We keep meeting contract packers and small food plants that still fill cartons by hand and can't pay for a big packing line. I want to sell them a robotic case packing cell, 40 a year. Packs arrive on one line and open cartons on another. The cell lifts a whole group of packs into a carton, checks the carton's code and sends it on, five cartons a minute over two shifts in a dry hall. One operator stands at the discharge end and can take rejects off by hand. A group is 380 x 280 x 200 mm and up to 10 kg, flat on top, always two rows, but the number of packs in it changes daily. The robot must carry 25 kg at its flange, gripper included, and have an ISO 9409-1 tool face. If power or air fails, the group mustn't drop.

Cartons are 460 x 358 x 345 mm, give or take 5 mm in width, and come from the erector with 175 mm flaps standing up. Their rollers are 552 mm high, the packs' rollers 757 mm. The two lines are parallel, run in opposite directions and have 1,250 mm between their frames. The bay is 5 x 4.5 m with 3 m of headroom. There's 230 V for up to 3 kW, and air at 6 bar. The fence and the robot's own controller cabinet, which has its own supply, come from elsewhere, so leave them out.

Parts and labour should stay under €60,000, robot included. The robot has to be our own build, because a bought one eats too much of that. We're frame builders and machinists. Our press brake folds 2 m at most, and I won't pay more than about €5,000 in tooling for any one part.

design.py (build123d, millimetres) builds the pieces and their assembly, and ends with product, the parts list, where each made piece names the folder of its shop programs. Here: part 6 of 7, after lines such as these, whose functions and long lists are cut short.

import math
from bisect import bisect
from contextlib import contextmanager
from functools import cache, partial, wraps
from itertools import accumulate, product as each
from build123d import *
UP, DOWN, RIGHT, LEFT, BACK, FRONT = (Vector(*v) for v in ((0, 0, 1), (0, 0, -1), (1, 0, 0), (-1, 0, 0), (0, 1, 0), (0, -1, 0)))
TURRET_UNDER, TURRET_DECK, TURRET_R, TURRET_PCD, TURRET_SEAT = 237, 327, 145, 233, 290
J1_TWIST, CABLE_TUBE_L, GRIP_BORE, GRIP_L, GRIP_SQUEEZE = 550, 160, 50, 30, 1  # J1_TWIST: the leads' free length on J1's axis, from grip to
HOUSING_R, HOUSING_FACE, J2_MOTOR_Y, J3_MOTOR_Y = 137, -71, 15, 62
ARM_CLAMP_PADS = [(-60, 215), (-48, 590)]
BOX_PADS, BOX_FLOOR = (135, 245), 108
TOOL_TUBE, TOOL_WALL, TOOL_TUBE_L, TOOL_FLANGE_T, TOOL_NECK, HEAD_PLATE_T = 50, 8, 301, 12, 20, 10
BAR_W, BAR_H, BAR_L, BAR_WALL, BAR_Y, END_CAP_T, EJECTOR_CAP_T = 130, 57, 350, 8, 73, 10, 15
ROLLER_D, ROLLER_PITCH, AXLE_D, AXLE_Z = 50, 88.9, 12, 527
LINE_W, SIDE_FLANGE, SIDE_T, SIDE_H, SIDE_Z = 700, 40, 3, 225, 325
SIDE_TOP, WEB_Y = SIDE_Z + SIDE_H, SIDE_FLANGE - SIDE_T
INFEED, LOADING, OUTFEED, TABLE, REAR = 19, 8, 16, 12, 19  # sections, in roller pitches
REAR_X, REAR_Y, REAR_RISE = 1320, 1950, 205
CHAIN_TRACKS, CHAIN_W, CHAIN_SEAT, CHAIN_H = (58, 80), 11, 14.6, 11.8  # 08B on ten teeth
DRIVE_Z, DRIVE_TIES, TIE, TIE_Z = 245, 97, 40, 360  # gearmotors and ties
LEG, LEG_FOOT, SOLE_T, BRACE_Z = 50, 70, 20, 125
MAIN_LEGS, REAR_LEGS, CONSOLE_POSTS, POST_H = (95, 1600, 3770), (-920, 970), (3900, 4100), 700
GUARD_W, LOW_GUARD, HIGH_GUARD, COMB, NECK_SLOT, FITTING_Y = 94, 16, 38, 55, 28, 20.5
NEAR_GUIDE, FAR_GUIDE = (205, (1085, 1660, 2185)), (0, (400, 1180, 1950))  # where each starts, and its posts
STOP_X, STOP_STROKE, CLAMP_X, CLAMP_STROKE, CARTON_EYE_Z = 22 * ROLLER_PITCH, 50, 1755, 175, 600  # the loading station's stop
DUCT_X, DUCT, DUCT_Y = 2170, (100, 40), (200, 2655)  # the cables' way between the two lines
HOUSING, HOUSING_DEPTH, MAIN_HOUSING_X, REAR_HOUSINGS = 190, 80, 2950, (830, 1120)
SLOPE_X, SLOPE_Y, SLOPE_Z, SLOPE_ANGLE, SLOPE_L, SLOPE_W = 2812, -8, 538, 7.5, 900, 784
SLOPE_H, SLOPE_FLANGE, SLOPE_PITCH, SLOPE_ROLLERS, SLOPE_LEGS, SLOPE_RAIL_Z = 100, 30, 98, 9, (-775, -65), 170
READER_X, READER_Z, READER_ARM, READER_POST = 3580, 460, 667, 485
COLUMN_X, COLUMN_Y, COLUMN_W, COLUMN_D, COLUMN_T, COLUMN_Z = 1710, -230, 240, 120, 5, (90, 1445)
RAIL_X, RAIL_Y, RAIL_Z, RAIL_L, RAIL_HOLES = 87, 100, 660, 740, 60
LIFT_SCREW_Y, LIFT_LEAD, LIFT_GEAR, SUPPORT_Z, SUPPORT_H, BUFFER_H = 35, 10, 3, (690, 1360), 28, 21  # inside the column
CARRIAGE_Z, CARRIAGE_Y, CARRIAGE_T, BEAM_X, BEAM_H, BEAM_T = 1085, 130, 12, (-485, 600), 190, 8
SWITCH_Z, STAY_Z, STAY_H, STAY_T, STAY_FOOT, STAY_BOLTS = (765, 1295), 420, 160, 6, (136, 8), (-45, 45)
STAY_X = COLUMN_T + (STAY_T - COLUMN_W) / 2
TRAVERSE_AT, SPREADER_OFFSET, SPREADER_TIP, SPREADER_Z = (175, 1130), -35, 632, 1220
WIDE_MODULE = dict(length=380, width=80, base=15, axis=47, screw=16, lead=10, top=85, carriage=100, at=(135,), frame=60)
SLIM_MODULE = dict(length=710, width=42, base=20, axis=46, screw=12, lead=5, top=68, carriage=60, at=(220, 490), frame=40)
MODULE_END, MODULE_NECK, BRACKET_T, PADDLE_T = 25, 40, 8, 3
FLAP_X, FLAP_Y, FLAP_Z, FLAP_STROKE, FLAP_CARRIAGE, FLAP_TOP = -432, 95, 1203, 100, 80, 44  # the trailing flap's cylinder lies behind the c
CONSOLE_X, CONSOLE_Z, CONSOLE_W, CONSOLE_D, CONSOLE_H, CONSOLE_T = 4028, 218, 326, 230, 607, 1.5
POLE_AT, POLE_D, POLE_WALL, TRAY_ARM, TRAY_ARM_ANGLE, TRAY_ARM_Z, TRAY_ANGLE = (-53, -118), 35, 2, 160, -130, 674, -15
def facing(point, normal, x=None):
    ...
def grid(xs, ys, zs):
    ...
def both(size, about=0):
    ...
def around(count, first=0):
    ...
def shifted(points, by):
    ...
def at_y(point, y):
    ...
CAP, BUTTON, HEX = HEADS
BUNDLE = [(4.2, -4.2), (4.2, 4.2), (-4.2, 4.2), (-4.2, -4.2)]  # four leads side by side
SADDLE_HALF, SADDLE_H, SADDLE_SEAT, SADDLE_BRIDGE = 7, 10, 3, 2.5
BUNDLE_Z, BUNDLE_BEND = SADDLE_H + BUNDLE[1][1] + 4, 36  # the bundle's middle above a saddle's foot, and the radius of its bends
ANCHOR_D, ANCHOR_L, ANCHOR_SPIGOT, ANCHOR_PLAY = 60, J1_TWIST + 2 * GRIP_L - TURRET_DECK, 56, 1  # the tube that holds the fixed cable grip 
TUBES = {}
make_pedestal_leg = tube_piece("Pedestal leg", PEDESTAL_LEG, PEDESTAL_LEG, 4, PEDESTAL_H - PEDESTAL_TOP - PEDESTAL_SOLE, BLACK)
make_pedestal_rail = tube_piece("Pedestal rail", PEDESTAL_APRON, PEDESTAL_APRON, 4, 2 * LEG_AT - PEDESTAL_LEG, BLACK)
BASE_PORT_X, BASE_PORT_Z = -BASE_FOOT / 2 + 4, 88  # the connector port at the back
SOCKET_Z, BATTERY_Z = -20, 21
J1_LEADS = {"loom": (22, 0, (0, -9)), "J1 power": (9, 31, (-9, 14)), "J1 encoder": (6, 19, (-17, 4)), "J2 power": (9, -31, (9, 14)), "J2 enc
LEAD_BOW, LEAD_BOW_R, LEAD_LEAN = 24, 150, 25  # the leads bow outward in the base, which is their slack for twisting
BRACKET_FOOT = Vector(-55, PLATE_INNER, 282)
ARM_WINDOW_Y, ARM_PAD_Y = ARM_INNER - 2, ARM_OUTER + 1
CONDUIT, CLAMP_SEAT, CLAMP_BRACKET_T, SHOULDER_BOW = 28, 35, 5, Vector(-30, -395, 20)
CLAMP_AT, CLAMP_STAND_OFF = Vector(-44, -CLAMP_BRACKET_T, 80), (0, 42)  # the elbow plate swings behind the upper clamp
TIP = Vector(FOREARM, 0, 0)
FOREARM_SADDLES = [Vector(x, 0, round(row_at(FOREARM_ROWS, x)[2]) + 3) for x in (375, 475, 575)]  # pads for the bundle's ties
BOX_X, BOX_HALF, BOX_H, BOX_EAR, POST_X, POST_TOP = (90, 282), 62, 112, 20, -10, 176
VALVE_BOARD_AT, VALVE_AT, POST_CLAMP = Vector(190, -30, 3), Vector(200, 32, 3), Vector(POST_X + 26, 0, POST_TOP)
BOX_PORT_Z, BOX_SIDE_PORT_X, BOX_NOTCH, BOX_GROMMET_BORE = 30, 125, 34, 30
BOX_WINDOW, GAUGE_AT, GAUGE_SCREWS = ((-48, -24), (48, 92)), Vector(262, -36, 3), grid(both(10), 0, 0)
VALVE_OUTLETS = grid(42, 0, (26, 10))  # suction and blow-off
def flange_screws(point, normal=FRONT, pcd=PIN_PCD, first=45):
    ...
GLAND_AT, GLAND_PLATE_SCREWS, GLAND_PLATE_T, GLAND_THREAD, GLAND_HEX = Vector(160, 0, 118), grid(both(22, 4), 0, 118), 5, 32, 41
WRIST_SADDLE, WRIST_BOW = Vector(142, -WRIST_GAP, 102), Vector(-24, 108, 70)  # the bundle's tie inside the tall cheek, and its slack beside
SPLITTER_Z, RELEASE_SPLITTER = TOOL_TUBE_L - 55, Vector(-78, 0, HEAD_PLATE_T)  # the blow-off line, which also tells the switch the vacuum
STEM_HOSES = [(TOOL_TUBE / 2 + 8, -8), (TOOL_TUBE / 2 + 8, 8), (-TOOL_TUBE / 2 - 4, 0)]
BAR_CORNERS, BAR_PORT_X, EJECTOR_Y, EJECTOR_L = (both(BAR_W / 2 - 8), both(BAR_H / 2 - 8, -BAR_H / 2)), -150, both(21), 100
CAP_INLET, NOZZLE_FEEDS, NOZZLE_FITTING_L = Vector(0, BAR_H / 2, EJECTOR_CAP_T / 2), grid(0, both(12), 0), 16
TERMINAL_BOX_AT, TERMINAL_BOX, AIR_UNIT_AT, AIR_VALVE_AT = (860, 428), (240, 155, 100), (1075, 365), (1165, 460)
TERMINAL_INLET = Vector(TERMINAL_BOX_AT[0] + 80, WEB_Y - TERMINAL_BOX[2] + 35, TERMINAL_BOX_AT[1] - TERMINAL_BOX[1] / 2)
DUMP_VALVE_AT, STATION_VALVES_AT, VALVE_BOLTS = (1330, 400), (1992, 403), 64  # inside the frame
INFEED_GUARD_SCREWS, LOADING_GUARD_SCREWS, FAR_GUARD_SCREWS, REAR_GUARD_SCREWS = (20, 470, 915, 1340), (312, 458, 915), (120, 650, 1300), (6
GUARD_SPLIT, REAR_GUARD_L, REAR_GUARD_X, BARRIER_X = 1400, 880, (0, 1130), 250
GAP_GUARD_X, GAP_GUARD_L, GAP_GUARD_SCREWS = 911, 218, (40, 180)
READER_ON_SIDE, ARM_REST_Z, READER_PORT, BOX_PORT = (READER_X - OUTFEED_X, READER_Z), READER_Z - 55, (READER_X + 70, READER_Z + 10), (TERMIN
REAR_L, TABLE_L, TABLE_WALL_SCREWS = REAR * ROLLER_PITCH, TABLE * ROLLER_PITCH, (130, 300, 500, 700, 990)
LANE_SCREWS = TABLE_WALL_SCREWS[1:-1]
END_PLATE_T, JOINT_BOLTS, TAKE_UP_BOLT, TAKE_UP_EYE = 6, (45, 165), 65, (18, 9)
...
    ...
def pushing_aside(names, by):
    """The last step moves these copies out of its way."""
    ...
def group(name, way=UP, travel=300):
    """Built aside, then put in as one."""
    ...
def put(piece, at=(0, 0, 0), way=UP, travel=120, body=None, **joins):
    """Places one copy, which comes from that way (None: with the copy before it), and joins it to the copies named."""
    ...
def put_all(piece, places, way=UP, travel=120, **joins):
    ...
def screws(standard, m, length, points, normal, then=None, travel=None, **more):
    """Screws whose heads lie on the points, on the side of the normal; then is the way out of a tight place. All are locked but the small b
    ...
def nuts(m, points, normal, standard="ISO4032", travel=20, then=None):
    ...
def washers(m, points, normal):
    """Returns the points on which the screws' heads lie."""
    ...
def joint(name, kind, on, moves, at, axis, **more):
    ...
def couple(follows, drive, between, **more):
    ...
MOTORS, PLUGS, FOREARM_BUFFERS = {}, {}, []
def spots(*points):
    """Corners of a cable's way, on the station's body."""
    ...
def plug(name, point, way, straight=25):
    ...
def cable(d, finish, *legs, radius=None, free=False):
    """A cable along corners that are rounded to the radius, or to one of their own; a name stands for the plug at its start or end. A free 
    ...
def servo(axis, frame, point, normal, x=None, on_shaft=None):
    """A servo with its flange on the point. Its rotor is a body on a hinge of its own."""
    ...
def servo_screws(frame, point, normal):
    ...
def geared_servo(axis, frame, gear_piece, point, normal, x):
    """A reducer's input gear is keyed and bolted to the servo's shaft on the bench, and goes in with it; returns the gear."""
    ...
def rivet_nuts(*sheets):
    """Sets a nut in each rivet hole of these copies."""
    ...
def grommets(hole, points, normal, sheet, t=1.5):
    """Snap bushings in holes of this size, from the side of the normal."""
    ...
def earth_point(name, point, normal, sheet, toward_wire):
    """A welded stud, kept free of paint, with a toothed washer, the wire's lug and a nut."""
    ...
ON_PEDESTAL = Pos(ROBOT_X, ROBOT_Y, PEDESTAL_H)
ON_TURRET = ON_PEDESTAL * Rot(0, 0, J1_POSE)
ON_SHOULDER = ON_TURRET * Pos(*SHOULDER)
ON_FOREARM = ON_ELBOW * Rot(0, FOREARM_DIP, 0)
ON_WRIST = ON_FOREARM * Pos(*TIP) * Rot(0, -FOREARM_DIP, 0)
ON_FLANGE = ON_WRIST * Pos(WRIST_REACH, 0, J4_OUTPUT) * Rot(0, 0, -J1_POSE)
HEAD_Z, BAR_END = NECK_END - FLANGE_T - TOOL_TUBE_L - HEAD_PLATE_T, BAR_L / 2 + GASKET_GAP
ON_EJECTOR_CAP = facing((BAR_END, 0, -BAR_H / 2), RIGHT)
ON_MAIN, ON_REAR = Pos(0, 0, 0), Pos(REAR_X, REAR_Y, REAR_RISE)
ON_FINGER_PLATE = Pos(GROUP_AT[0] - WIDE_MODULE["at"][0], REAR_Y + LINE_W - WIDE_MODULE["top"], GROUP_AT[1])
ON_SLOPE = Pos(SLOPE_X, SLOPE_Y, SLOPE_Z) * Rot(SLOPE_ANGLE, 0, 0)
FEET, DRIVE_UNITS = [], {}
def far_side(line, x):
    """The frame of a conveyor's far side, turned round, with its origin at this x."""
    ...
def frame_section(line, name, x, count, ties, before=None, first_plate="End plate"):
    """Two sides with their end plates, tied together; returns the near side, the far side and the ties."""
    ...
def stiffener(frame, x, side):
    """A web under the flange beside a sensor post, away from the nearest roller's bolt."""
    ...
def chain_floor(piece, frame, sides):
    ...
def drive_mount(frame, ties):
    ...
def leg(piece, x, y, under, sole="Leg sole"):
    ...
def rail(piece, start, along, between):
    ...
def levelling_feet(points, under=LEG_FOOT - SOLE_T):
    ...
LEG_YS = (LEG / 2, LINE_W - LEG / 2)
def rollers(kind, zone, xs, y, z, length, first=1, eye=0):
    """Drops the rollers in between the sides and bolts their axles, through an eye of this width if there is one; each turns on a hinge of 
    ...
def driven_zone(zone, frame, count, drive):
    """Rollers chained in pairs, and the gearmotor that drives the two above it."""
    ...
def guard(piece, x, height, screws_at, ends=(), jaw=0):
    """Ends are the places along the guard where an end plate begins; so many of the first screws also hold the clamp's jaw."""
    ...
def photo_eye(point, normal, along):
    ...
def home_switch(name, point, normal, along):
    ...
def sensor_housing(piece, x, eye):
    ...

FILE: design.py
def assemble_slope():
    sides = [ON_SLOPE * Rot(0, 0, turn) * Pos(-SLOPE_L * (turn > 0), -SLOPE_W / 2, -SLOPE_H) for turn in (-90, 90)]
    leg_xs = both(SLOPE_W / 2 - 20, SLOPE_X)
    with group("sloping section", FRONT):
        legs, rails = [], []
        for y, piece in zip(SLOPE_LEGS, ("Low slope leg", "High slope leg")):
            with group(piece.lower() + "s", BACK if legs else UP):
                first = put(piece, (leg_xs[0], y, LEG_FOOT))
                rails.append(put("Slope rail", facing((leg_xs[0] + 20, y, SLOPE_RAIL_Z), RIGHT, FRONT if legs else BACK), RIGHT, weld=first))
                legs.append([first, put(piece, (leg_xs[1], y, LEG_FOOT), RIGHT, weld=rails[-1])])
                for x, name in zip(leg_xs, legs[-1]):
                    put("Slope sole", (x, y, LEG_FOOT), DOWN, 30, weld=name)
        for k, place in enumerate(sides):
            with station(place):
                side = put("Slope side", weld=[legs[0][k], legs[1][k]])
                put_all("Slope end plate", grid((0, SLOPE_L - 3), 0, 0), FRONT, 40, weld=side)
            for y, pair_of_legs in zip(SLOPE_LEGS, legs):
                put("Slope gusset", (SLOPE_X + (SLOPE_W / 2 if k else -SLOPE_W / 2 - 3), y, slope_underside(y)), RIGHT if k else LEFT, 30, weld=[pair_of_legs[k], side])
        rivet_nuts(*rails)
        ends = list(zip(grid(SLOPE_X, both(STRETCHER_L / 2, sum(SLOPE_LEGS) / 2), SLOPE_RAIL_Z), (FRONT, BACK)))
        with group("stretcher", UP, 50):
            stretcher = put("Slope stretcher", facing(ends[0][0], BACK))
            for end, out in ends:
                put("Stretcher plate", facing(end, out, RIGHT), out, 30, weld=stretcher)
        for end, out in ends:
            screws(CAP, 6, 20, washers(6, shifted(grid(STRETCHER_SCREWS, 0, 0), end), -out), -out)
        levelling_feet(list(each(leg_xs, SLOPE_LEGS)))
        with station(sides[1]):
            rollers("Gravity", "slope", SLOPE_XS, SLOPE_FLANGE, SLOPE_AXLE_Z, SLOPE_INSIDE)
            with group("end bar", UP, 30):
                bar = put("End bar", facing((15, SLOPE_W, SLOPE_H + 20), FRONT))
                rivet_nuts(bar)
            for y, way in ((0, FRONT), (SLOPE_W, BACK)):
                screws(HEX, 6, 16, [Vector(15, y, SLOPE_H - SIDE_T) - way * 12], DOWN, way * 40)
                put("Bar plug", facing((15, y, SLOPE_H + 20), way), way, 20, press=bar)


def assemble_rear_line():
    far = far_side(ON_REAR, REAR_L)
    with station(Pos(REAR_X, REAR_Y, 0)), group("rear frame"):
        drive = REAR_L - ZONE_3_DRIVE * ROLLER_PITCH
        table = frame_section(ON_REAR, "Table", -TABLE_L, TABLE, (250, 800), first_plate="Tail plate")
        line = frame_section(ON_REAR, "Rear", 0, REAR, (*both(DRIVE_TIES, drive), 200, 650), True)
        chain_floor("Rear chain floor", far, [line[1], table[1]])
        shroud = drive_mount(far_side(ON_REAR, drive), line[2][:2])
        for x in REAR_HOUSINGS:
            stiffener(far, REAR_L - x, line[1])
        legs = [[leg("Rear leg", x, y, section[k]) for x, section in zip(REAR_LEGS, (table, line))] for k, y in enumerate(LEG_YS)]
        braces = [rail("Rear brace", (REAR_LEGS[0] + LEG / 2, y, BRACE_Z), RIGHT, pair_of_legs) for pair_of_legs, y in zip(legs, LEG_YS)]
        for x, ends in zip(REAR_LEGS, zip(*legs)):
            rail("Leg rail", (x, LEG, BRACE_Z), BACK, list(ends))
        with station(ON_REAR * Pos(-TABLE_L, 0, 0)):
            bed = put("Slider bed", (ROLLER_PITCH / 2 + 35, SIDE_FLANGE, AXLE_Z + ROLLER_D / 2 - 0.2 - BED_SKIN), weld=list(table[:2]))
            put("Table apron", (0, 0, SIDE_Z), FRONT, 30, weld=table[0])
        put("Slide stand", (-REAR_X, LINE_W, 0), BACK, 30, weld=table[1])
        earth_point("rear", Vector(DUCT_X - 130 - REAR_X, LINE_W, BRACE_Z), BACK, braces[1], RIGHT)
        rivet_nuts(*table[:2], line[1], shroud, *braces)
        levelling_feet(list(each(REAR_LEGS, LEG_YS)))
    put("Bed skin", PLACES["Slider bed"][0], UP, 30, glue=bed)
    tubes = driven_zone("rear", far, REAR, ZONE_3_DRIVE)
    with station(far):
        xs = [REAR_L + ROLLER_PITCH / 2, REAR_L + TABLE_L - ROLLER_PITCH / 2]
        eyes = grid(xs[1], both(LINE_W / 2 - WEB_Y + TAKE_UP_EYE[1] / 2, LINE_W / 2), AXLE_Z)
        for eye, out in zip(eyes, ([FRONT * 60], [DOWN * 130, BACK * 60])):
            put("Take-up bolt", eye, [LEFT * 30, *out])
        head, = rollers("Belt", "table", xs[:1], SIDE_FLANGE, AXLE_Z, INSIDE)
        tail, = rollers("Belt", "table", xs[1:], SIDE_FLANGE, AXLE_Z, INSIDE, 2, TAKE_UP_EYE[1])
        nuts(8, washers(8, shifted(eyes, RIGHT * (ROLLER_PITCH / 2)), RIGHT), RIGHT, travel=25)
        couple(head[1], tubes[-1][1], [head[0], tubes[-1][0]], belt=put("Roller chain", (xs[0] - ROLLER_PITCH, CHAIN_TRACKS[(REAR - 1) % 2], AXLE_Z), "wound"))
        couple(tail[1], head[1], [tail[0], head[0]], belt=put("Table belt", (xs[0], TABLE_BELT_Y, AXLE_Z), "wound"))
        guard("Rear guard", REAR_GUARD_X[0], HIGH_GUARD, REAR_GUARD_SCREWS, [0])
        guard("Gap guard", GAP_GUARD_X, HIGH_GUARD, GAP_GUARD_SCREWS)
        guard("Table guard", REAR_GUARD_X[1], HIGH_GUARD, REAR_GUARD_SCREWS, [REAR_CHAINS_TO - REAR_GUARD_X[1] - 1.5])
        barrier = Vector(REAR_GUARD_X[1] + BARRIER_X, 55, SIDE_TOP + HIGH_GUARD)
        put("Light barrier", barrier, UP, 30)
        PLUGS["light barrier"] = spots(barrier + Vector(40, 0, 38), barrier + Vector(-90, 0, 48), barrier + Vector(-150, -75, 10), barrier + Vector(-150, -75, -280))
        screws(CAP, 3, 12, shifted(grid(both(90), 0, 3), barrier), UP)
        for k, x in enumerate(REAR_HOUSINGS):
            sensor_housing("Long sensor post", REAR_L - x, f"rear eye {k + 1}")
    with station(ON_REAR * Pos(-TABLE_L, 0, 0)):
        put("Table wall", (0, 0, SIDE_TOP), UP, 30)
        screws(HEX, 6, 16, grid([x for x in TABLE_WALL_SCREWS if x not in LANE_SCREWS], FITTING_Y - 3, SIDE_TOP + 2), UP)
        for (side, y), z in zip(LANE_FEET.items(), (SIDE_TOP + 2, SIDE_TOP)):
            put("Lane packing", (0, y, z), UP, 100)
            put(f"{side} lane guide", (0, 0, z + LANE_PACKING), UP, 100)
            put_all("Lane bush", grid(LANE_SCREWS, y, z + LANE_PACKING), UP, 25)
            screws(CAP, 6, 35, grid(LANE_SCREWS, y, z + LANE_PACKING + BUSH_L + BUSH_FLANGE_T), UP)
    face = Vector(GROUP_AT[0], REAR_Y + LINE_W, GROUP_AT[1])
    slide_module("grouping", "Wide", facing(face, FRONT, LEFT))
    home_switch("grouping", Vector(GROUP_SWITCH[0], face.Y, GROUP_SWITCH[1]), FRONT, RIGHT)
    with station(ON_FINGER_PLATE, "grouping"):
        root = Vector(FINGER_AT[0], -FINGER_PLATE_T, FINGER_AT[1])
        with group("finger", FRONT, 30):
            plate = put("Finger plate")
            finger = put("Stop finger", facing(root, FRONT), FRONT, 30, weld=plate)
            put("Finger plug", facing(root + FRONT * TUBES["Stop finger"][3], FRONT), FRONT, 20, press=finger)
            for at in FINGER_EYES:
                photo_eye(root + Vector(0, -at, 40), UP, BACK)
        put("Stop plate", (0, -FINGER_PLATE_T, 0), FRONT, 30)
        screws(CAP, 6, 25, [Vector(p.X, -FINGER_PLATE_T - STOP_T, p.Y) for p in CARRIAGE_SCREWS], FRONT)
    put("Cable duct", (DUCT_X, 0, BRACE_Z + LEG / 2), BACK, DUCT_Y[1] - DUCT_Y[0] + 50)
    for y, out in zip(DUCT_RESTS, (BACK, FRONT, BACK)):
        screws(HEX, 6, 16, grid(DUCT_SCREWS, y, BRACE_Z + LEG / 2 + 1.5), UP, out * 80)


ON_COLUMN, ON_CONSOLE = Pos(COLUMN_X, COLUMN_Y, 0), Pos(CONSOLE_X, 0, CONSOLE_Z)
ON_TRAY_ARM = ON_CONSOLE * Pos(*POLE_AT, TRAY_ARM_Z) * Rot(0, 0, TRAY_ARM_ANGLE)
ON_TRAY = ON_TRAY_ARM * Pos(TRAY_ARM, 0, TRAY_ARM_T) * Rot(0, 0, TRAY_ANGLE - TRAY_ARM_ANGLE)
KEYBOARD_AT, MOUSE_PAD_AT = grid((-50, 208), TRAY_OFFSET[1] - 8, TRAY_POST_H + TRAY_T)
MOUSE_AT = MOUSE_PAD_AT + UP * MOUSE_PAD_T


def slide(name, on, at, axis, low, high):
    """A slide that ends at two stops, each given as its travel and the two copies that meet."""
    joint(name, "slide", on, name, at, axis, range=[low[0], high[0]])
    STOPS.extend({"joint": name, "at": travel, "between": list(between)} for travel, *between in (low, high))


def slide_module(axis, kind, place):
    """A ball screw module with its servo; the first carriage is the body named after the axis."""
    m, on = WIDE_MODULE if kind == "Wide" else SLIM_MODULE, FRAMES[-1][1]
    motor, rotor = Vector(m["length"] + MODULE_NECK, 0, m["axis"]), f"{axis} rotor"
    with station(FRAMES[-1][0] * place):
        put(f"{kind} module base", travel=100)
        end, head = (put(f"{kind} module {part}", way=None) for part in ("end", "head"))
        screw = put(f"{kind} module screw", facing(motor, RIGHT, BACK), None, body=rotor)
        bodies = [axis, f"{axis} mate"][:len(m["at"])]
        cars = [put(f"{kind} module carriage", (x, 0, 0), None, body=body) for x, body in zip(m["at"], bodies)]
        if kind == "Wide":
            screws(CAP, 6, 16, shifted(module_feet(m), UP * (m["base"] - 6)), UP, FRONT * 150, 100)
        else:
            screws(CAP, 6, 16, shifted(module_feet(m), DOWN * BRACKET_T), DOWN, then=BACK * 150)
        servo(axis, m["frame"], motor, RIGHT, BACK, screw)
        servo_screws(m["frame"], motor, RIGHT)
        half, x = m["carriage"] / 2, m["at"][0]
        far = (m["length"] - MODULE_END - half - x, cars[0], head) if kind == "Wide" else (m["length"] / 2 - half - x, *cars)
        slide(axis, on, (x, 0, m["base"] + 6), RIGHT, (MODULE_END + half - x, cars[0], end), far)
        couple(rotor, axis, [screw, cars[0]], ratio=-360 / m["lead"], unit=True)
        if kind == "Slim":
            joint(bodies[1], "slide", on, bodies[1], (m["at"][1], 0, m["base"] + 6), RIGHT)
            couple(bodies[1], rotor, [cars[1], screw], ratio=m["lead"] / 360, unit=True)

def assemble_column():
    with station(ON_COLUMN):
        with group("column", FRONT, 200):
            column = put("Column")
            for side in (1, -1):
                put("Rail bar", Pos(side * (HALF_COLUMN - COLUMN_T - RAIL_BAR[0] / 2), RAIL_Y + RAIL_GROOVE[1] - RAIL_BAR[1] / 2, RAIL_Z + RAIL_L / 2) * Rot(0, 90 - 90 * side, 0) * Pos(0, 0, -RAIL_BAR[2] / 2), BACK, 60, weld=column)
            stay = put("Column stay", (STAY_X, 0, STAY_Z), BACK, 120, weld=column)
            gusset = put("Stay gusset", (0, 0, STAY_Z), BACK, 240, weld=[column, stay])
            put("Stay foot", (STAY_X, STAY_Y[1], STAY_Z), BACK, 30, weld=[stay, gusset])
            put("Column top", (0, 0, COLUMN_TOP), UP, 30, weld=column)
            put("Column sole", (0, 0, COLUMN_Z[0]), DOWN, 30, weld=column)
            for c in DRAG_CHAINS.values():
                put("Chain anchor", (c["side"] * (HALF_COLUMN + 1.5) - 1.5, c["y"], c["fixed"][1] + CHAIN_END), RIGHT * c["side"], 30, weld=column)
            earth_point("column", Vector(STAY_X - STAY_T / 2, 170, STAY_Z - 60), LEFT, stay, DOWN)
            levelling_feet([(p.X, p.Y) for p in COLUMN_FEET], COLUMN_Z[0] - SOLE_T)
            assemble_lift()
        for z in STAY_BOLTS:
            screws(HEX, 10, 20, shifted(grid(STAY_BOLTS, 0, z), (STAY_X, STAY_Y[1], STAY_Z)), FRONT, then=UP * math.copysign(120, z), travel=75)


def assemble_lift():
    axis, low = Vector(0, LIFT_SCREW_Y, 0), CARRIAGE_Z - NUT_BRACKET_H / 2
    for x in both(RAIL_X):
        put("Lift rail", (x, RAIL_Y, RAIL_Z), BACK, 50)
        blocks = [put("Lift block", (x, RAIL_Y, z), None, body="lift") for z in BLOCK_Z]
        covered = [RAIL_Z + z for z in RAIL_SCREWS if any(abs(RAIL_Z + z - at) < 45 for at in BLOCK_Z)]
        screws(CAP, 5, 20, grid(x, RAIL_Y + 9, [RAIL_Z + z for z in RAIL_SCREWS if RAIL_Z + z not in covered]), BACK)
        screws(CAP, 5, 20, grid(x, RAIL_Y + 9, covered), BACK)
        pushing_aside(blocks, DOWN * 250)
    put_all("Support shim", grid(0, COLUMN_T, SUPPORT_Z), BACK, 150)
    with group("lift screw", BACK, 150):
        screw = put("Lift screw", axis, body="lift screw")
        nut = put("Lift nut", axis + UP * low, None, body="lift")
        bracket = put("Nut bracket", axis + UP * low, UP, 360, body="lift")
        screws(CAP, 6, 20, shifted(NUT_BOLTS, axis + UP * (low - NUT_FLANGE)), DOWN, body="lift")
        buffers = []
        for z, way in zip(SUPPORT_Z, (DOWN, UP)):
            with group(f"support {len(buffers) + 1}", way, 90):
                support = put("Screw support", axis + UP * z)
                buffers.append(put("Lift buffer", facing(axis + UP * z - way * (SUPPORT_H / 2), -way), -way, 20, glue=support))
        hub = axis + UP * (SUPPORT_Z[1] + SUPPORT_H / 2 + 10)
        coupling = put("Lift coupling", hub, UP, 40, body="lift screw", clamp=screw)
        screws(CAP, 4, 16, [COUPLING_SCREWS[0] + hub], BACK, body="lift screw")
    screws(CAP, 6, 16, grid(SUPPORT_SCREWS, 0, SUPPORT_Z), FRONT)
    put_all("Limit switch", [facing(p, FRONT) for p in grid(0, 0, SWITCH_Z)], FRONT, 20)
    top = axis + UP * COLUMN_TOP
    motor = top + UP * GEARBOX_H
    put("Lift gearbox", top, UP, 60)
    output = put("Lift gearbox output", top, None, body="lift screw", clamp=coupling)
    screws(CAP, 4, 16, [COUPLING_SCREWS[1] + hub], BACK, body="lift screw")
    for bolts, way in ((GEARBOX_BOLTS[:2], LEFT), (GEARBOX_BOLTS[2:], RIGHT)):
        screws(CAP, 6, 16, shifted(bolts, UP * 8), UP, then=way * 40)
    sun = geared_servo("lift", 80, "Lift gearbox input", motor, UP, LEFT)
    reach = SUPPORT_H / 2 + BUFFER_H
    slide("lift", "frame", (RAIL_X, RAIL_Y + 9, CARRIAGE_Z), UP, (SUPPORT_Z[0] + reach - low + NUT_FLANGE, nut, buffers[0]), (SUPPORT_Z[1] - reach - low - NUT_BRACKET_H, nut, buffers[1]))
    joint("lift screw", "hinge", "frame", "lift screw", axis + UP * SUPPORT_Z[1], UP)
    couple("lift screw", "lift", [screw, nut], ratio=-360 / LIFT_LEAD, unit=True)
    couple("lift rotor", "lift screw", [sun, output], ratio=LIFT_GEAR, unit=True)
    with station(ON_COLUMN, "lift"):
        centre = Vector(0, CARRIAGE_Y, CARRIAGE_Z)
        put("Lift carriage", centre, BACK, 30)
        screws(CAP, 5, 12, [p + Vector(x, BEAM_Y - 6, z) for x, z in each(both(RAIL_X), BLOCK_Z) for p in BLOCK_SCREWS], BACK)
        screws(CAP, 6, 16, shifted(BRACKET_SCREWS, at_y(centre, BEAM_Y - 7)), BACK)
        with group("beam", BACK, 40):
            plate = put("Beam plate", at_y(centre, BEAM_Y))
            put_all("Beam tube", [facing((BEAM_X[0], BEAM_Y + BEAM_T + 25, z), RIGHT) for z in both(BEAM_H / 2 - 25, CARRIAGE_Z)], BACK, 60, weld=plate)
        screws(HEX, 10, 20, shifted(BEAM_BOLTS, at_y(centre, BEAM_Y + BEAM_T)), BACK)


def chain_mount(piece, at):
    put(piece, at, FRONT, 30)
    screws(CAP, 5, 12, shifted(MOUNT_SCREWS, at + FRONT * 3), FRONT)


def paddle(piece, top):
    put(piece, top, UP, 130)
    screws(CAP, 3, 8, shifted(grid(both(12), 0, PADDLE_T), top), UP)


def assemble_beam_tools():
    with station(ON_COLUMN, "lift"):
        slide_module("traverse", "Wide", facing((TRAVERSE_AT[0], BEAM_Y, TRAVERSE_AT[1]), FRONT))
        put("Flap bracket", (FLAP_X, BEAM_Y, FLAP_Z), FRONT, 150)
        screws(CAP, 6, 16, shifted(FLAP_SCREWS, BACK * (BEAM_Y - BRACKET_T)), FRONT)
        chain_mount("Left chain mount", LEFT_MOUNT_AT)
        home_switch("traverse", TRAVERSE_SWITCH, FRONT, RIGHT)
    cylinder = ON_COLUMN * Pos(FLAP_X, BEAM_Y + FLAP_Y, FLAP_Z)
    with station(cylinder, "lift"):
        barrel, carriage = put("Flap cylinder", travel=40), put("Flap carriage", (FLAP_AT, 0, 0), None, body="flap")
        screws(HEX, 6, 16, shifted(FLAP_FEET, DOWN * BRACKET_T), DOWN)
        slide("flap", "lift", (FLAP_AT, 0, 24), RIGHT, (-FLAP_STROKE, carriage, barrel), (0, carriage, barrel))
        MOTORS["flap"] = [barrel, carriage]
    with station(cylinder, "flap"):
        put("Flap paddle", (FLAP_AT, 0, FLAP_TOP), UP, 130)
        screws(CAP, 5, 12, shifted(FLAP_PADDLE_SCREWS, (FLAP_AT, 0, FLAP_TOP + FLAP_PADDLE_T)), UP)
    with station(ON_COLUMN, "traverse"):
        put("Spreader bracket", TRAVERSE_FACE, FRONT, 220)
        screws(BUTTON, 6, 16, [TRAVERSE_FACE + Vector(p.X, -BRACKET_T, p.Y) for p in CARRIAGE_SCREWS], FRONT)
        slide_module("spreader", "Slim", facing(SPREADER_AT, UP, FRONT))
        home_switch("spreader", Vector(TRAVERSE_FACE.X, TRAVERSE_FACE.Y, SPREADER_Z) + SPREADER_SWITCH, UP, BACK)
    for body, piece, x in zip(("spreader", "spreader mate"), ("Spreader paddle", "Near spreader paddle"), SLIM_MODULE["at"]):
        with station(ON_COLUMN * facing(SPREADER_AT, UP, FRONT), body):
            paddle(piece, Vector(x, 0, SLIM_MODULE["top"]))
    with station(ON_COLUMN, "lift"):
        chain_mount("Right chain mount", RIGHT_MOUNT_AT)
    with station(ON_COLUMN):
        for name, c in DRAG_CHAINS.items():
            put(f"{name} drag chain run", (0, c["y"], 0), FRONT, 80)
            put(f"{name} drag chain loop", (0, c["y"], 0), None, body="lift")
            for (x, z), way, play, on in ((c["fixed"], LEFT * c["side"], 0, "frame"), (c["moving"], LEFT, RUN_PLAY, "lift")):
                screws(BUTTON, 4, 8, grid(x + way.X * (c["thick"] / 2 - play + 3), both(10, c["y"]), z + CHAIN_END), way, FRONT * 80, body=on)


def panel_part(piece, point, normal, collar=None, nut="Panel nut"):
    if collar:
        put(collar, facing(point, normal), normal, 20)
    put(piece, facing(point, normal), normal, 70)
    put(nut, facing(point - normal * CONSOLE_T, -normal), -normal, 60)


def hang_door(hinges, body_leaves):
    """The lock on the side wall, then the door with its keeper, and the hinge pins."""
    lock, hook_at = facing(LOCK_AT, RIGHT, FRONT), LOCK_AT + LEFT * CAM_DEEP
    case, knob = put("Door lock", lock, RIGHT, 70), put("Lock knob", lock, None, body="lock")
    put("Panel nut", facing(LOCK_AT + LEFT * CONSOLE_T, LEFT), LEFT, 60)
    hook = put("Lock hook", facing(hook_at, LEFT, FRONT), LEFT, 20, body="lock")
    screws(BUTTON, 6, 12, [hook_at + LEFT * CAM_T], LEFT, body="lock")
    joint("lock", "hinge", "frame", "lock", LOCK_AT, LEFT, range=[0, 90])
    STOPS.extend({"joint": "lock", "at": angle, "between": [knob, case]} for angle in (0, 90))
    with station(ON_CONSOLE, "door"), group("door", [RIGHT * 10, FRONT * 60]):
        door = put("Cabinet door", facing((0, -CONSOLE_D, sum(DOOR_Z) / 2), BACK))
        put_all("Hinge door leaf", hinges, LEFT, 30, weld=door)
        keeper = put("Door keeper", hook_at + LEFT * (CAM_T / 2), BACK, 40, weld=door)
        earth_point("door", Vector(-135, CONSOLE_T - CONSOLE_D, 330), BACK, door, DOWN)
        put("Door button", facing(at_y(LOCK_AT, 9 - CONSOLE_D), RIGHT), RIGHT, 20, glue=door)
    for point, leaf in zip(hinges, body_leaves):
        put("Hinge pin", point, UP, 40, press=leaf)
    joint("door", "hinge", "frame", "door", hinges[0], DOWN, range=[0, 130], after={"lock": 90}, holds_by=[hook, keeper])


def filter_grille(vent, length, fan=0):
    """Its screws pass through the cabinet's wall, and through the fan if there is one."""
    put("Filter grille", facing(vent, LEFT, UP), LEFT, 20)
    screws(BUTTON, 4, length, vent_screws(vent + LEFT * 4), LEFT, travel=length + 12)
    nuts(4, vent_screws(vent + RIGHT * (CONSOLE_T + fan)), RIGHT)


def assemble_console():
    with station(ON_CONSOLE):
        hinges = grid(*HINGE_AT, HINGE_Z)
        with group("cabinet", FRONT):
            body = put("Cabinet body")
            floor = put("Cabinet floor", way=DOWN, travel=30, weld=body)
            with group("hood", UP, 60):
                hood = put("Cabinet hood", facing((0, -CONSOLE_D / 2, CONSOLE_H), DOWN))
                put("Hood plate", (0, 0, CONSOLE_H - CONSOLE_T), DOWN, 60, weld=hood)
            JOINS.append([hood, body, "weld"])
            put_all("Panel stud", [facing(p, FRONT) for p in PANEL_STUDS], FRONT, 230, weld=body)
            frame = put("Door frame", way=FRONT, travel=30, weld=[body, floor, hood])
            leaves = put_all("Hinge body leaf", hinges, LEFT, 30, weld=body)
            earth_point("body", Vector(CONSOLE_T - HALF_CONSOLE, -180, 300), RIGHT, body, UP)
        screws(CAP, 6, 16, washers(6, [at_y(p, -CONSOLE_T) for p in CONSOLE_BOLTS], FRONT), FRONT)
        grommets(26, [POLE_FOOT + DOWN * CONSOLE_T], DOWN, hood)
        with group("pole", UP, 60):
            pole = put("Pole", POLE_FOOT + UP * POLE_FLANGE_T)
            put("Pole flange", POLE_FOOT, DOWN, 30, weld=pole)
            put("Pole cap", (*POLE_AT, POLE_TOP), UP, 30, weld=pole)
        screws(BUTTON, 6, 16, flange_screws(POLE_FOOT + UP * POLE_FLANGE_T, UP, POLE_BOLT_PCD), UP)
        put("Pole collar", (*POLE_AT, TRAY_ARM_Z - COLLAR[1]), travel=POLE_L + 20)
        put("Clamp lever", facing((POLE_AT[0] + POLE_D / 2, POLE_AT[1], TRAY_ARM_Z - 12), RIGHT), RIGHT, 30)
        with station(ON_TRAY_ARM):
            put("Tray arm", travel=POLE_L + 20)
            put("Set screw M8x16, thread lock", facing((-POLE_D / 2 - 16, 0, TRAY_ARM_T / 2), LEFT), LEFT, 20)
        put("Screen bracket", (0, 0, POLE_TOP + SCREEN_BRACKET_T), UP, 30)
        screws(BUTTON, 6, 12, shifted(POLE_CAP_SCREWS, (*POLE_AT, POLE_TOP + SCREEN_BRACKET_T)), UP)
        with group("back panel", FRONT, 230):
            panel = put("Back panel", (0, PANEL_Y + 2, 0))
            rivet_nuts(panel)
            earth_point("panel", EARTH_AT, FRONT, panel, UP)
        nuts(6, washers(6, [at_y(p, PANEL_Y) for p in PANEL_STUDS], FRONT), FRONT)
        filter_grille(INLET_AT, 12)
        put_all("Multi-cable gland", [facing(p, DOWN) for p in CABLE_PORTS[1:]], DOWN, 15, snap=floor)
        panel_part("Cable gland", CABLE_PORTS[0], DOWN, nut="Gland nut")
        rails = put_all("Mounting rail", grid(0, PANEL_Y, DIN_Z), FRONT, 230)
        screws(BUTTON, 4, 12, grid(both(DIN_L / 2 - 8), PANEL_Y - 1, DIN_Z), FRONT)
        for name, (row, xs, *_) in RAIL_UNITS.items():
            put_all(name, grid(xs, PANEL_Y, DIN_Z[row]), FRONT, 230, snap=rails[row])
        put("Cabinet fan", facing(FAN_AT + RIGHT * CONSOLE_T, RIGHT), [RIGHT * 15, FRONT * 130])
        filter_grille(FAN_AT, 35, fan=25)
        put_all("Servo drive", grid(SERVO_DRIVES_X, PANEL_Y, DRIVES_Z), FRONT, 230)
        screws(BUTTON, 4, 12, grid(SERVO_DRIVES_X, PANEL_Y - 4, both(86, DRIVES_Z)), FRONT)
        for piece, point in zip(("Emergency stop button", "Reset button", "Start button"), BUTTONS_AT):
            panel_part(piece, point, UP, "Stop collar" if point is BUTTONS_AT[0] else None)
        panel_part("Main switch", MAIN_SWITCH_AT, RIGHT, "Switch plate")
        put("Door gasket", (0, FRAME_Y, 0), FRONT, 30, glue=frame)
        hang_door(hinges, leaves)
    with station(ON_CONSOLE * ON_SCREEN):
        put("Panel PC", way=FRONT, travel=40)
        put("Touch screen", way=None, glue=put("Screen gasket", way=None, glue="Panel PC-1"))
        screws(BUTTON, 4, 12, shifted(VESA, BACK * SCREEN_BRACKET_T), BACK)
    with station(ON_TRAY):
        put("Tray bracket", travel=30)
        screws(CAP, 8, 45, [(0, 0, -TRAY_ARM_T)], DOWN)
        shelf = put("Keyboard tray", (0, 0, TRAY_POST_H), UP, 30)
        screws(BUTTON, 4, 12, shifted(TRAY_SCREWS, UP * (TRAY_POST_H + TRAY_T)), UP)
        put("Keyboard", KEYBOARD_AT, UP, 40, rests=shelf)
        pad = put("Mouse pad", MOUSE_PAD_AT, UP, 40, glue=shelf)
        put("Mouse", Pos(*MOUSE_AT) * Rot(0, 0, 90), UP, 40, rests=pad)


# ---------------------------------------------------------------- cables and air lines
POWER, SIGNAL, CLEAR_TUBE = "black rubber", "#1c1d21 plastic", "#d9dde0 plastic"
BLUE_TUBE, RED_TUBE, WHITE_LEAD, EARTH_WIRE = "#1c62c9 plastic", "#e0441c plastic", "#e8e8e4 plastic", "#9ac21f plastic"


def on(frame, body, *points):
    with station(frame, body):
        return spots(*points)


def tied(run, across, *places):
    """Puts ties round a bundle, each so far along one leg of its run; gives the run with these places in it."""
    way = run[:1]
    for k, (a, b) in enumerate(zip(run, run[1:])):
        knots = [a + (b - a) * share for leg, share in places if leg == k]
        for knot in knots:
            put("Cable tie", facing(knot, b - a, across), "tied")
        way += knots + [b]
    return way


def saddle(place, body, straight):
    """Screws a saddle down and ties the bundle to it; gives the ends of the straight run through its tie."""
    with station(place, body):
        foot = put("Tie saddle", travel=20)
        screws(BUTTON, 4, 12, [UP * SADDLE_SEAT], UP, travel=22)
        put("Saddle tie", facing(UP * BUNDLE_Z, RIGHT, BACK), "tied", tie=foot)
        return spots(*grid(both(straight), 0, BUNDLE_Z))


def lane(run, frame, place):
    """The corners of one lead in a bundle; it starts at this y and z of the frame beside the run, and keeps its distance."""
    ways, corners = [(b[1] - a[1]).normalized() for a, b in zip(run, run[1:])], []
    beside = (frame * Pos(0, *place)).position - frame.position
    for (body, corner), before, after in zip(run, ways[:1] + ways, ways + ways[-1:]):
        beside -= before * (beside.dot(before + after) / before.dot(before + after))
        corners.append((body, corner + beside))
    return corners


def wire_robot():
    socket, box = Vector(BASE_PORT_X + 11, 0, BASE_PORT_Z + SOCKET_Z), ON_FOREARM * Pos(0, 0, BOX_FLOOR + 3)

    def up_the_tube(name, out, sag, top):
        """From the socket down through the pedestal's top, in a loop that never moves, to the fixed grip; then up J1's axis to the turret's grip.
        Nothing holds the lead between the two grips, and all of that length takes J1's twist."""
        _, y, (x, across) = J1_LEADS[name]
        place, low, mouth = Vector(x, across), -ANCHOR_L - sag, TURRET_DECK - CABLE_TUBE_L
        loop = on(ON_PEDESTAL, "frame", at_y(socket, y), (-out, y, socket.Z), (-out - LEAD_LEAN, y, low), (x, across, low), (x, across, GRIP_L - ANCHOR_L))
        bow = on(ON_TURRET, "turret", place, place + place.normalized() * LEAD_BOW + UP * (mouth / 2), place + UP * mouth)
        return loop + [(*corner, LEAD_BOW_R) for corner in bow] + on(ON_TURRET, "turret", (x, across, top))

    low, high = (Vector(x, ARM_PAD_Y - 24 - stand_off, z) + CLAMP_AT for (x, z), stand_off in zip(ARM_CLAMP_PADS, CLAMP_STAND_OFF))
    mouth, d, gland = POST_CLAMP + Vector(18, 0, 21), J1_LEADS["loom"][0], BRACKET_FOOT + GLAND_AT + FRONT * 10
    cable(d, POWER, up_the_tube("loom", 115, 70, gland.Z), on(ON_TURRET, "turret", gland + BACK * 55, gland), radius=3 * d)
    # From the turret's fitting to the lower arm's clamp the conduit bows outward, clear of hub and rod, with slack for all of J2.
    cable(CONDUIT, POWER, on(ON_TURRET, "turret", gland, at_y(gland, SHOULDER_BOW.Y)), on(ON_SHOULDER, "lower arm", SHOULDER_BOW, low + DOWN * 60, low + UP * 60, high + DOWN * 60, high + UP * 70, (-130, -275, 880)),
          on(box, "forearm", (-120, -262, mouth.Z - 70), (-110, 0, mouth.Z), mouth), radius=110, free=True)
    for name, out, sag in (("J1 power", 115, 55), ("J1 encoder", 115, 35), ("J2 power", 85, 110), ("J2 encoder", 85, 95)):
        d, _, (x, _) = J1_LEADS[name]
        bend = (x - 30, 130, 470) if "J1" in name else (20, 125 + 15 * (9 - d), 450)
        cable(d, POWER, up_the_tube(name, out, sag, 380 + 3 * (9 - d)), on(ON_TURRET, "turret", (x, 118, 382 + 3 * (9 - d)), bend)[:1 + ("encoder" in name)], name)
    cable(4, SIGNAL, on(ON_PEDESTAL, "frame", socket + Vector(23, 38, 9), socket + Vector(55, 38, 9), socket + Vector(55, 19, 36), socket + Vector(6, 19, 31)), radius=13)
    into_box = lambda y, z: on(box, "forearm", mouth + Vector(-8, y, z), (62 + z, y, mouth.Z + z), (62 + z, y, BOX_PORT_Z + z))
    for name, d, y, plug_y in (("J3 power", 8, 9, J3_MOTOR_Y + 118), ("J3 encoder", 6, 1, J3_MOTOR_Y + 191)):
        x = BOX_SIDE_PORT_X + 5 - y
        cable(d, POWER, into_box(y, 0), on(box, "forearm", (x, y, BOX_PORT_Z), (x, 105, BOX_PORT_Z), (30, plug_y, 35)), name)
    # Both hoses and J4's leads are tied down three times on the forearm and once on the wrist; between the two they bow out over the low cheek.
    run = on(box, "forearm", *grid((BOX_X[1] - 9, BOX_X[1] + 26), 0, BOX_PORT_Z))
    for pad in FOREARM_SADDLES:
        run += saddle(ON_FOREARM * Pos(*pad), "forearm", 22 if pad is FOREARM_SADDLES[0] else 26)
    run += on(ON_FOREARM, "forearm", TIP + WRIST_BOW) + saddle(ON_WRIST * facing(WRIST_SADDLE, BACK), "wrist", 30)
    on_wrist = WRIST_SADDLE + BACK * BUNDLE_Z
    along = lambda k, beyond: lane(run, box, BUNDLE[k])[:-2] + on(ON_WRIST, "wrist", *shifted(grid((-30, beyond), *BUNDLE[k]), on_wrist))
    for name, d, k, y, z in (("J4 power", 7, 3, -3, -8), ("J4 encoder", 6, 2, -9, 0)):
        cable(d, POWER, into_box(y, z), on(box, "forearm", (150, y, BOX_PORT_Z + z)), along(k, 65), name, radius=BUNDLE_BEND)
    valve, switch = VALVE_AT + DOWN * 3, GAUGE_AT + DOWN * 3
    cable(4, SIGNAL, into_box(-6, 8), on(box, "forearm", (115, -6, BOX_PORT_Z + 8), (130, -30, 15), (150, -30, 15)))
    cable(4, SIGNAL, on(box, "forearm", (230, -21, 15), (244, -21, 15), (244, -21, 48), (244, valve.Y, 48), valve + Vector(14, 0, 48)), radius=13)
    cable(4, SIGNAL, on(box, "forearm", (230, -39, 15), (244, -39, 15), (244, -39, 70), switch + Vector(-4, -3, 70)), radius=13)
    cable(4, CLEAR_TUBE, on(box, "forearm", valve + Vector(26, -11, 10), (valve.X + 26, 6, 10), (valve.X + 26, 6, 62), (switch.X, 6, 62), switch + Vector(0, 20, 62)), radius=13)
    cable(8, CLEAR_TUBE, into_box(3, 9), on(box, "forearm", (110, 3, BOX_PORT_Z + 9), (132, valve.Y, 20), valve + Vector(-42, 0, 20)))
    # Suction and blow-off cross J4 in a free loop of 650 mm, enough for a full turn either way round the stem.
    splitter, lying = Vector(STEM_HOSES[0][0], 0, HEAD_Z + HEAD_PLATE_T + SPLITTER_Z), RELEASE_SPLITTER + UP * (HEAD_Z + 8)
    ends = ([(110, 45, -55), splitter + UP * 58, splitter + UP * 28], [(70, 70, -65), (-24, 60, -100), (*STEM_HOSES[2], -150), (*STEM_HOSES[2], lying.Z), lying + RIGHT * 28])
    for k, (outlet, end) in enumerate(zip(VALVE_OUTLETS, ends)):
        cable(8, CLEAR_TUBE, on(box, "forearm", valve + outlet, valve + outlet + RIGHT * 14), along(1 - k, 48),
              on(ON_WRIST, "wrist", *shifted([(205, 90, 85), (215, 235, -65)], (-6 * k, 0, -9 * k))), on(ON_FLANGE, "tool", *end), radius=BUNDLE_BEND)
    with station(ON_FLANGE, "tool"):
        put("Stem tie", (0, 0, splitter.Z - 80), "tied", tie="Tool tube-1")
    for side in (1, -1):
        bar = Vector(0, side * BAR_Y, HEAD_Z)
        inlet, port = bar + RIGHT * (BAR_END + CAP_INLET.Z), bar + RIGHT * BAR_PORT_X
        cable(8, CLEAR_TUBE, on(ON_FLANGE, "tool", splitter + Vector(0, side * 8, -26), splitter + Vector(0, side * 8, -125), inlet + UP * 60, inlet + UP * 4), radius=45)
        cable(8, CLEAR_TUBE, on(ON_FLANGE, "tool", lying + Vector(-26, side * 8, 0), lying + Vector(-60, side * 8, 0), port + Vector(0, -side * 52, 70), port + UP * 70, port + UP * 4), radius=25)
        for feed, x in zip(NOZZLE_FEEDS, EJECTOR_Y):
            nozzle = Vector(x, 0, EJECTOR_CAP_T - EJECTOR_L)
            cable(4, CLEAR_TUBE, on(ON_FLANGE * Pos(*bar) * ON_EJECTOR_CAP, "tool", feed + DOWN * 4, feed + UP * (nozzle.Z - 30), nozzle + DOWN * 30, nozzle), radius=12.5)


TRUNK_Z, OVER_LIP, TRUNK, CROSSING = BRACE_Z + LEG / 2 + 7, BRACE_Z + LEG / 2 + TRAY_LIP + 25, [], []


def through_floor(socket):
    """The next free place in a port of the console's floor, and the way from there up to the socket."""
    k, front = len(TRUNK), PLUGS[socket][1][1] - ON_CONSOLE.position
    port = CABLE_PORTS[1 + k // 7] + ENTRY_PLACES[k % 7]
    TRUNK.append(socket)
    y = (-200 if front.X < 113 else -130) + 3 * (k % 4)
    return port + ON_CONSOLE.position, on(ON_CONSOLE, "frame", port + UP * 42, (front.X, y, 48), at_y(front, y)) + PLUGS[socket][:1]


def to_console(x, z, socket):
    """The next free lane in the cable tray, from this x to the socket; eight lie side by side."""
    y, level = TRAY_Y[0] + 10 + 12 * (len(TRUNK) % 8), TRUNK_Z + 9 * (len(TRUNK) // 8)
    port, inside = through_floor(socket)
    return spots((x, y, z), (x + 110, y, level), (port.X, y, level), (port.X, port.Y, level)) + inside


def through_duct(end):
    """The next free lane in the duct: from behind the rear line, above this point's x, to the main line."""
    k = len(CROSSING)
    x, y, z = DUCT_X - 40 + 10 * k, DUCT_Y[1] + 45 + 4 * k, BRACE_Z + LEG / 2 + 8
    CROSSING.append(end)
    return spots((end.X, y, z + 60), (x + math.copysign(60, end.X - x), y, z), (x, y, z), (x, DUCT_Y[0] + 15, z))


def from_rear_line(name, d, socket, *first):
    way = through_duct((first[-1] if first else PLUGS[name])[-1][1])
    x = way[-1][1].X
    cable(d, POWER, name, *first, way, spots((x, TRAY_Y[1] + 10, OVER_LIP)), to_console(x, OVER_LIP, socket))


def in_chain(name, k, count):
    """Through a drag chain, from its moving end to below its fixed end."""
    c = DRAG_CHAINS[name]
    y, corners = c["y"] + (k - (count - 1) / 2) * (c["width"] - 10) / count, drag_line(c)
    return on(ON_COLUMN, "lift", *[(x, y, z) for x, z, _ in corners[:0:-1]]) + on(ON_COLUMN, "frame", (corners[0][0], y, corners[0][1] - 110))

def wire_line():
    with station(ON_CONSOLE):
        for axis, x in zip(("lift", "traverse", "spreader", "grouping"), SERVO_DRIVES_X):
            for kind, z in (("power", -50), ("encoder", 35)):
                plug(f"{axis} {kind} socket", (x, PANEL_Y - 143, DRIVES_Z + z), FRONT)
        for k, name in enumerate(DRIVE_UNITS):
            plug(f"{name} socket", terminal("Motor terminals", k, -1), FRONT)
        for k, name in enumerate(("spreader home", "traverse home", "grouping home", "pick eyes", "rear eye 1", "rear eye 2", "light barrier", "outfeed eye", "code reader", "field box")):
            plug(f"{name} socket", terminal("Signal terminals", k, -1), FRONT)
    edge, under = COLUMN_X - HALF_COLUMN, SIDE_Z - 40
    for k, kind in enumerate(("power", "encoder")):
        x = edge + 14 + 9 * k
        cable(8 - k, POWER, f"lift {kind}", spots((x, COLUMN_Y - 30, COLUMN_TOP + 20), (x, COLUMN_Y - 5, COLUMN_TOP - 120), (x, COLUMN_Y - 5, 260), (edge - 25 - 9 * k, COLUMN_Y - 5, 215)), to_console(edge - 25 - 9 * k, 215, f"lift {kind} socket"))
    end = Vector(DRAG_CHAINS["Right"]["moving"][0], DRAG_CHAINS["Right"]["y"], DRAG_CHAINS["Right"]["moving"][1])
    sag = [Vector(715, -25, 1075), Vector(520, -25, 965), Vector(end.X, -25, 1005)]
    with station(ON_COLUMN, "lift"):
        sag = tied(sag, BACK, (0, 0.5), (1, 0.5))
    for k, name in enumerate(("spreader power", "spreader encoder", "spreader home", "traverse power", "traverse encoder", "traverse home")):
        if "traverse" in name:
            across, up = BUNDLE[k - 3]
            loop = on(ON_COLUMN, "lift", *[(TRAVERSE_SWITCH.X, 60, 1030), (660, 20, 1030)] * ("home" in name), *shifted(sag, (0, across, 1.3 * up)))
        else:
            loop = on(ON_COLUMN, "traverse", (SPREADER_AT.X - 35, -75 + 9 * k, 1310)) + on(ON_COLUMN, "lift", (end.X - 110, -95 + 9 * k, 1000), (end.X, end.Y + 7.5 * k - 19, 990))
        chain = in_chain("Right", k, 6)
        cable(5 if "home" in name else 7, POWER, name, loop, chain, to_console(chain[-1][1].X + 30 + 9 * k, 230, f"{name} socket"), radius=48)
    for name in ("infeed drive", "outfeed drive"):
        cable(9, POWER, name, to_console(PLUGS[name][1][1].X, DRIVE_Z - 30, f"{name} socket"))
    behind = REAR_Y + LINE_W + 45
    for name in ("grouping power", "grouping encoder", "grouping home"):
        out = PLUGS[name][-1][1]
        from_rear_line(name, 5 if "home" in name else 7, f"{name} socket", spots((STAND_X[0] - 190, out.Y, out.Z + 40), (STAND_X[0] - 190, behind, out.Z)))
    with station(ON_FINGER_PLATE, "grouping"):
        eyes = [Vector(FINGER_AT[0], -FINGER_PLATE_T - at, FINGER_AT[1] + 46) for at in FINGER_EYES]
        cable(4, SIGNAL, spots(eyes[1] + BACK * 16, eyes[0] + FRONT * 16))
        PLUGS["pick eyes"] = spots(eyes[0] + BACK * 16, at_y(eyes[0], -70), at_y(eyes[0], -70) + LEFT * 70)
    from_rear_line("pick eyes", 5, "pick eyes socket", spots((210, REAR_Y + LINE_W - 100, 830), (230, behind, 830)))
    for name in ("light barrier", "rear eye 1"):
        from_rear_line(name, 5, f"{name} socket")
    cable(4, EARTH_WIRE, "rear earth", through_duct(PLUGS["rear earth"][-1][1])[2:3], spots((DUCT_X + 20, LINE_W, TRUNK_Z + 1), (DUCT_X + 20, DUCT_Y[0] - 25, TRUNK_Z + 1), (DUCT_X - 90, DUCT_Y[0] - 25, BRACE_Z - 40), (DUCT_X - 60, LINE_W + 40, BRACE_Z - 40), (DUCT_X - 60, LINE_W + 5, BRACE_Z)), "frame to rear earth", radius=14)
    from_rear_line("rear eye 2", 5, "rear eye 2 socket")
    from_rear_line("rear drive", 9, "rear drive socket", spots(PLUGS["rear drive"][-1][1] + Vector(0, 60, -150)))
    cable(4, EARTH_WIRE, "column earth", spots((edge - 12, -60, 190)), "frame to column earth", radius=14)
    eye = PLUGS["outfeed eye"][-1][1]
    cable(5, SIGNAL, "outfeed eye", spots((eye.X, eye.Y, 200)), to_console(eye.X, 200, "outfeed eye socket"))
    tip, port = WEB_Y - READER_ARM, Vector(READER_PORT[0], WEB_Y, READER_PORT[1])
    reader = Vector(READER_X + 28, tip + 60, READER_Z - 44 + sum(READER_SCREWS) / 2)
    beside = READER_X - READER_LEAD
    post_tie, arm_tie = Vector(READER_X, tip + 20, READER_TIES[0]), Vector(READER_X, READER_TIES[1], READER_Z)
    put("Profile tie", facing(post_tie, UP, LEFT), "tied", tie="Reader post-1")
    put("Profile tie", facing(arm_tie, BACK, LEFT), "tied", tie="Reader arm-1")
    cable(6, SIGNAL, spots(reader, reader + DOWN * 35, (beside - 6, tip + 55, reader.Z - 70), (beside, tip + 20, reader.Z - 130), post_tie + LEFT * READER_LEAD, (beside, tip + 20, READER_Z), arm_tie + LEFT * READER_LEAD, (beside, -110, READER_Z),
                           (beside - 6, -50, READER_Z + 32), (READER_X + 30, -25, READER_Z + 32), at_y(port, -40) + UP * 15, at_y(port, 10), at_y(port, 90)), to_console(port.X, 230, "code reader socket"))
    # The field box gathers the switches and valves of column and loading station into one multi-core cable.
    box_x, inlet = TERMINAL_BOX_AT[0], TERMINAL_INLET
    cable(9, SIGNAL, spots((box_x, 5, 435), (box_x, 5, BOX_PORT[1]), (box_x, 110, BOX_PORT[1])), to_console(box_x, 230, "field box socket"))
    to_box = lambda k: spots((inlet.X + 90, 15, under - 6 * k), inlet + Vector(6 * k - 9, 0, -62 - 6 * k), inlet + Vector(6 * k - 9, 0, 35), (box_x + 30 + 8 * k, 10, 405), (box_x + 30 + 8 * k, 10, 435))
    for k, z in enumerate(SWITCH_Z):
        x, y = edge + 32 + 6 * k, COLUMN_Y - 4
        cable(5, SIGNAL, spots((COLUMN_X, COLUMN_Y - 28, z), (COLUMN_X, COLUMN_Y - 55, z), (x, y - 10, z - 70), (x, y, z - 150), (x, y - 8, under - 6 * k), (edge - 55, y - 8, under - 6 * k), (edge - 55, 15, under - 6 * k)), to_box(k))
    valve, unit = Vector(AIR_VALVE_AT[0], WEB_Y, AIR_VALVE_AT[1]), Vector(AIR_UNIT_AT[0], WEB_Y - 80, AIR_UNIT_AT[1] - 58)
    cable(5, SIGNAL, spots(valve + Vector(14, -45, 15), valve + Vector(55, -45, 15), (valve.X + 55, -8, under - 12)), to_box(2))
    end = DRAG_CHAINS["Left"]["moving"]
    for k, (d, finish) in enumerate(((8, RED_TUBE), (8, BLUE_TUBE), (5, SIGNAL))):
        chain, port = in_chain("Left", k, 3), Vector(FLAP_X + FLAP_START, BEAM_Y + FLAP_Y + 11 * k - 11, FLAP_Z + 24)
        start = on(ON_COLUMN, "lift", port, port + LEFT * (45 + 11 * k), (port.X - 45 - 11 * k, BEAM_Y - 70, port.Z), (FLAP_X + 9 + 11 * k, 10, 930 + 25 * k), (end[0], chain[0][1].Y - COLUMN_Y, 960 + 25 * k))
        finish_at = spots((valve.X, WEB_Y - 68 + 18 * k, 255), valve + Vector(0, -68 + 18 * k, -46)) if k < 2 else spots((edge - 80, 15, under - 18)) + to_box(3)
        cable(d, finish, start, chain, finish_at, radius=60)
    cable(10, BLUE_TUBE, spots(unit + LEFT * 36, unit + LEFT * 95, unit + Vector(-60, -60, -160), (1500, -120, 110), (1545, -20, 60), (2300, 20, 7), (2320, 600, 7)), radius=70)
    dump, manifold = ([Vector(x + width / 2 + 14, SIDE_FLANGE + depth - 15, z + at) for at in ports] for (x, z), (width, depth, ports) in ((DUMP_VALVE_AT, DUMP_VALVE), (STATION_VALVES_AT, STATION_VALVES)))
    drop = lambda port, reach, z: [port, port + RIGHT * reach, (port.X + reach, port.Y, z)]
    cable(8, RED_TUBE, spots(*drop(dump[0], 35, unit.Z - 20), (unit.X + 130, unit.Y, unit.Z), unit + RIGHT * 36), radius=30)
    cable(8, RED_TUBE, spots(*drop(dump[1], 50, under - 20), (valve.X + 110, WEB_Y - 70, under - 20), (valve.X + 110, WEB_Y - 70, valve.Z), valve + Vector(14, -70, 0)), radius=30)
    cable(8, BLUE_TUBE, spots(dump[2], dump[2] + RIGHT * 70, (dump[2].X + 70, 140, 310), *drop(manifold[0], 40, 310)[::-1]), radius=25)
    below = [(CLAMP_X - 125, LINE_W + 40, SIDE_TOP + 25), (CLAMP_X - 125, LINE_W + 40, under), (CLAMP_X - 125, 560, under)]
    for k, name in enumerate(("carton stop port 2", "carton stop port 1", "carton clamp port 1", "carton clamp port 2")):
        port = manifold[k + 1]
        way = [(port.X + 30 + 8 * k, PLUGS[name][1][1].Y, PLUGS[name][1][1].Z)] if k < 2 else shifted(below, (8 * k, 0, 0)) + [(port.X + 30 + 8 * k, 200, under)]
        cable(6, BLUE_TUBE, name, spots(*way, port + RIGHT * (30 + 8 * k), port), radius=20)
    starts = (PLUGS["carton stop switches"] + spots((STOP_X - 70, 165, 424), (STOP_X - 70, 165, under)), PLUGS["carton clamp switches"] + spots(*below), PLUGS["carton eye"] + spots((FAR_GUIDE[1][2], 560, under)),
              *(spots((x, SIDE_FLANGE + depth, z), (x, 165, z), (x, 165, under)) for (x, z), depth in ((STATION_VALVES_AT, STATION_VALVES[1]), (DUMP_VALVE_AT, DUMP_VALVE[1]))))
    for k, (start, (x, z)) in enumerate(zip(starts, [(11 * math.cos(math.radians(a)), 11 * math.sin(math.radians(a))) for a in around(5, 18)])):
        y, port = 180 + 6 * k, Vector(box_x + x, 0, BOX_PORT[1] + z)
        cable(4, SIGNAL, start, spots((1200, y, under), (port.X, y, under), at_y(port, y), at_y(port, 8), (box_x - 20 - 8 * k, 8, 410), (box_x - 20 - 8 * k, 8, 435)), radius=14)


def terminal(unit, k, row, copy=0):
    """The k-th screw terminal in the upper (1) or lower (-1) row of a unit on the rails."""
    rail, xs, width, height, depth = RAIL_UNITS[unit][:5]
    return Vector(xs[copy] + terminal_xs(width)[k], PANEL_Y + 18 - depth, DIN_Z[rail] + row * (height / 2 - 9))
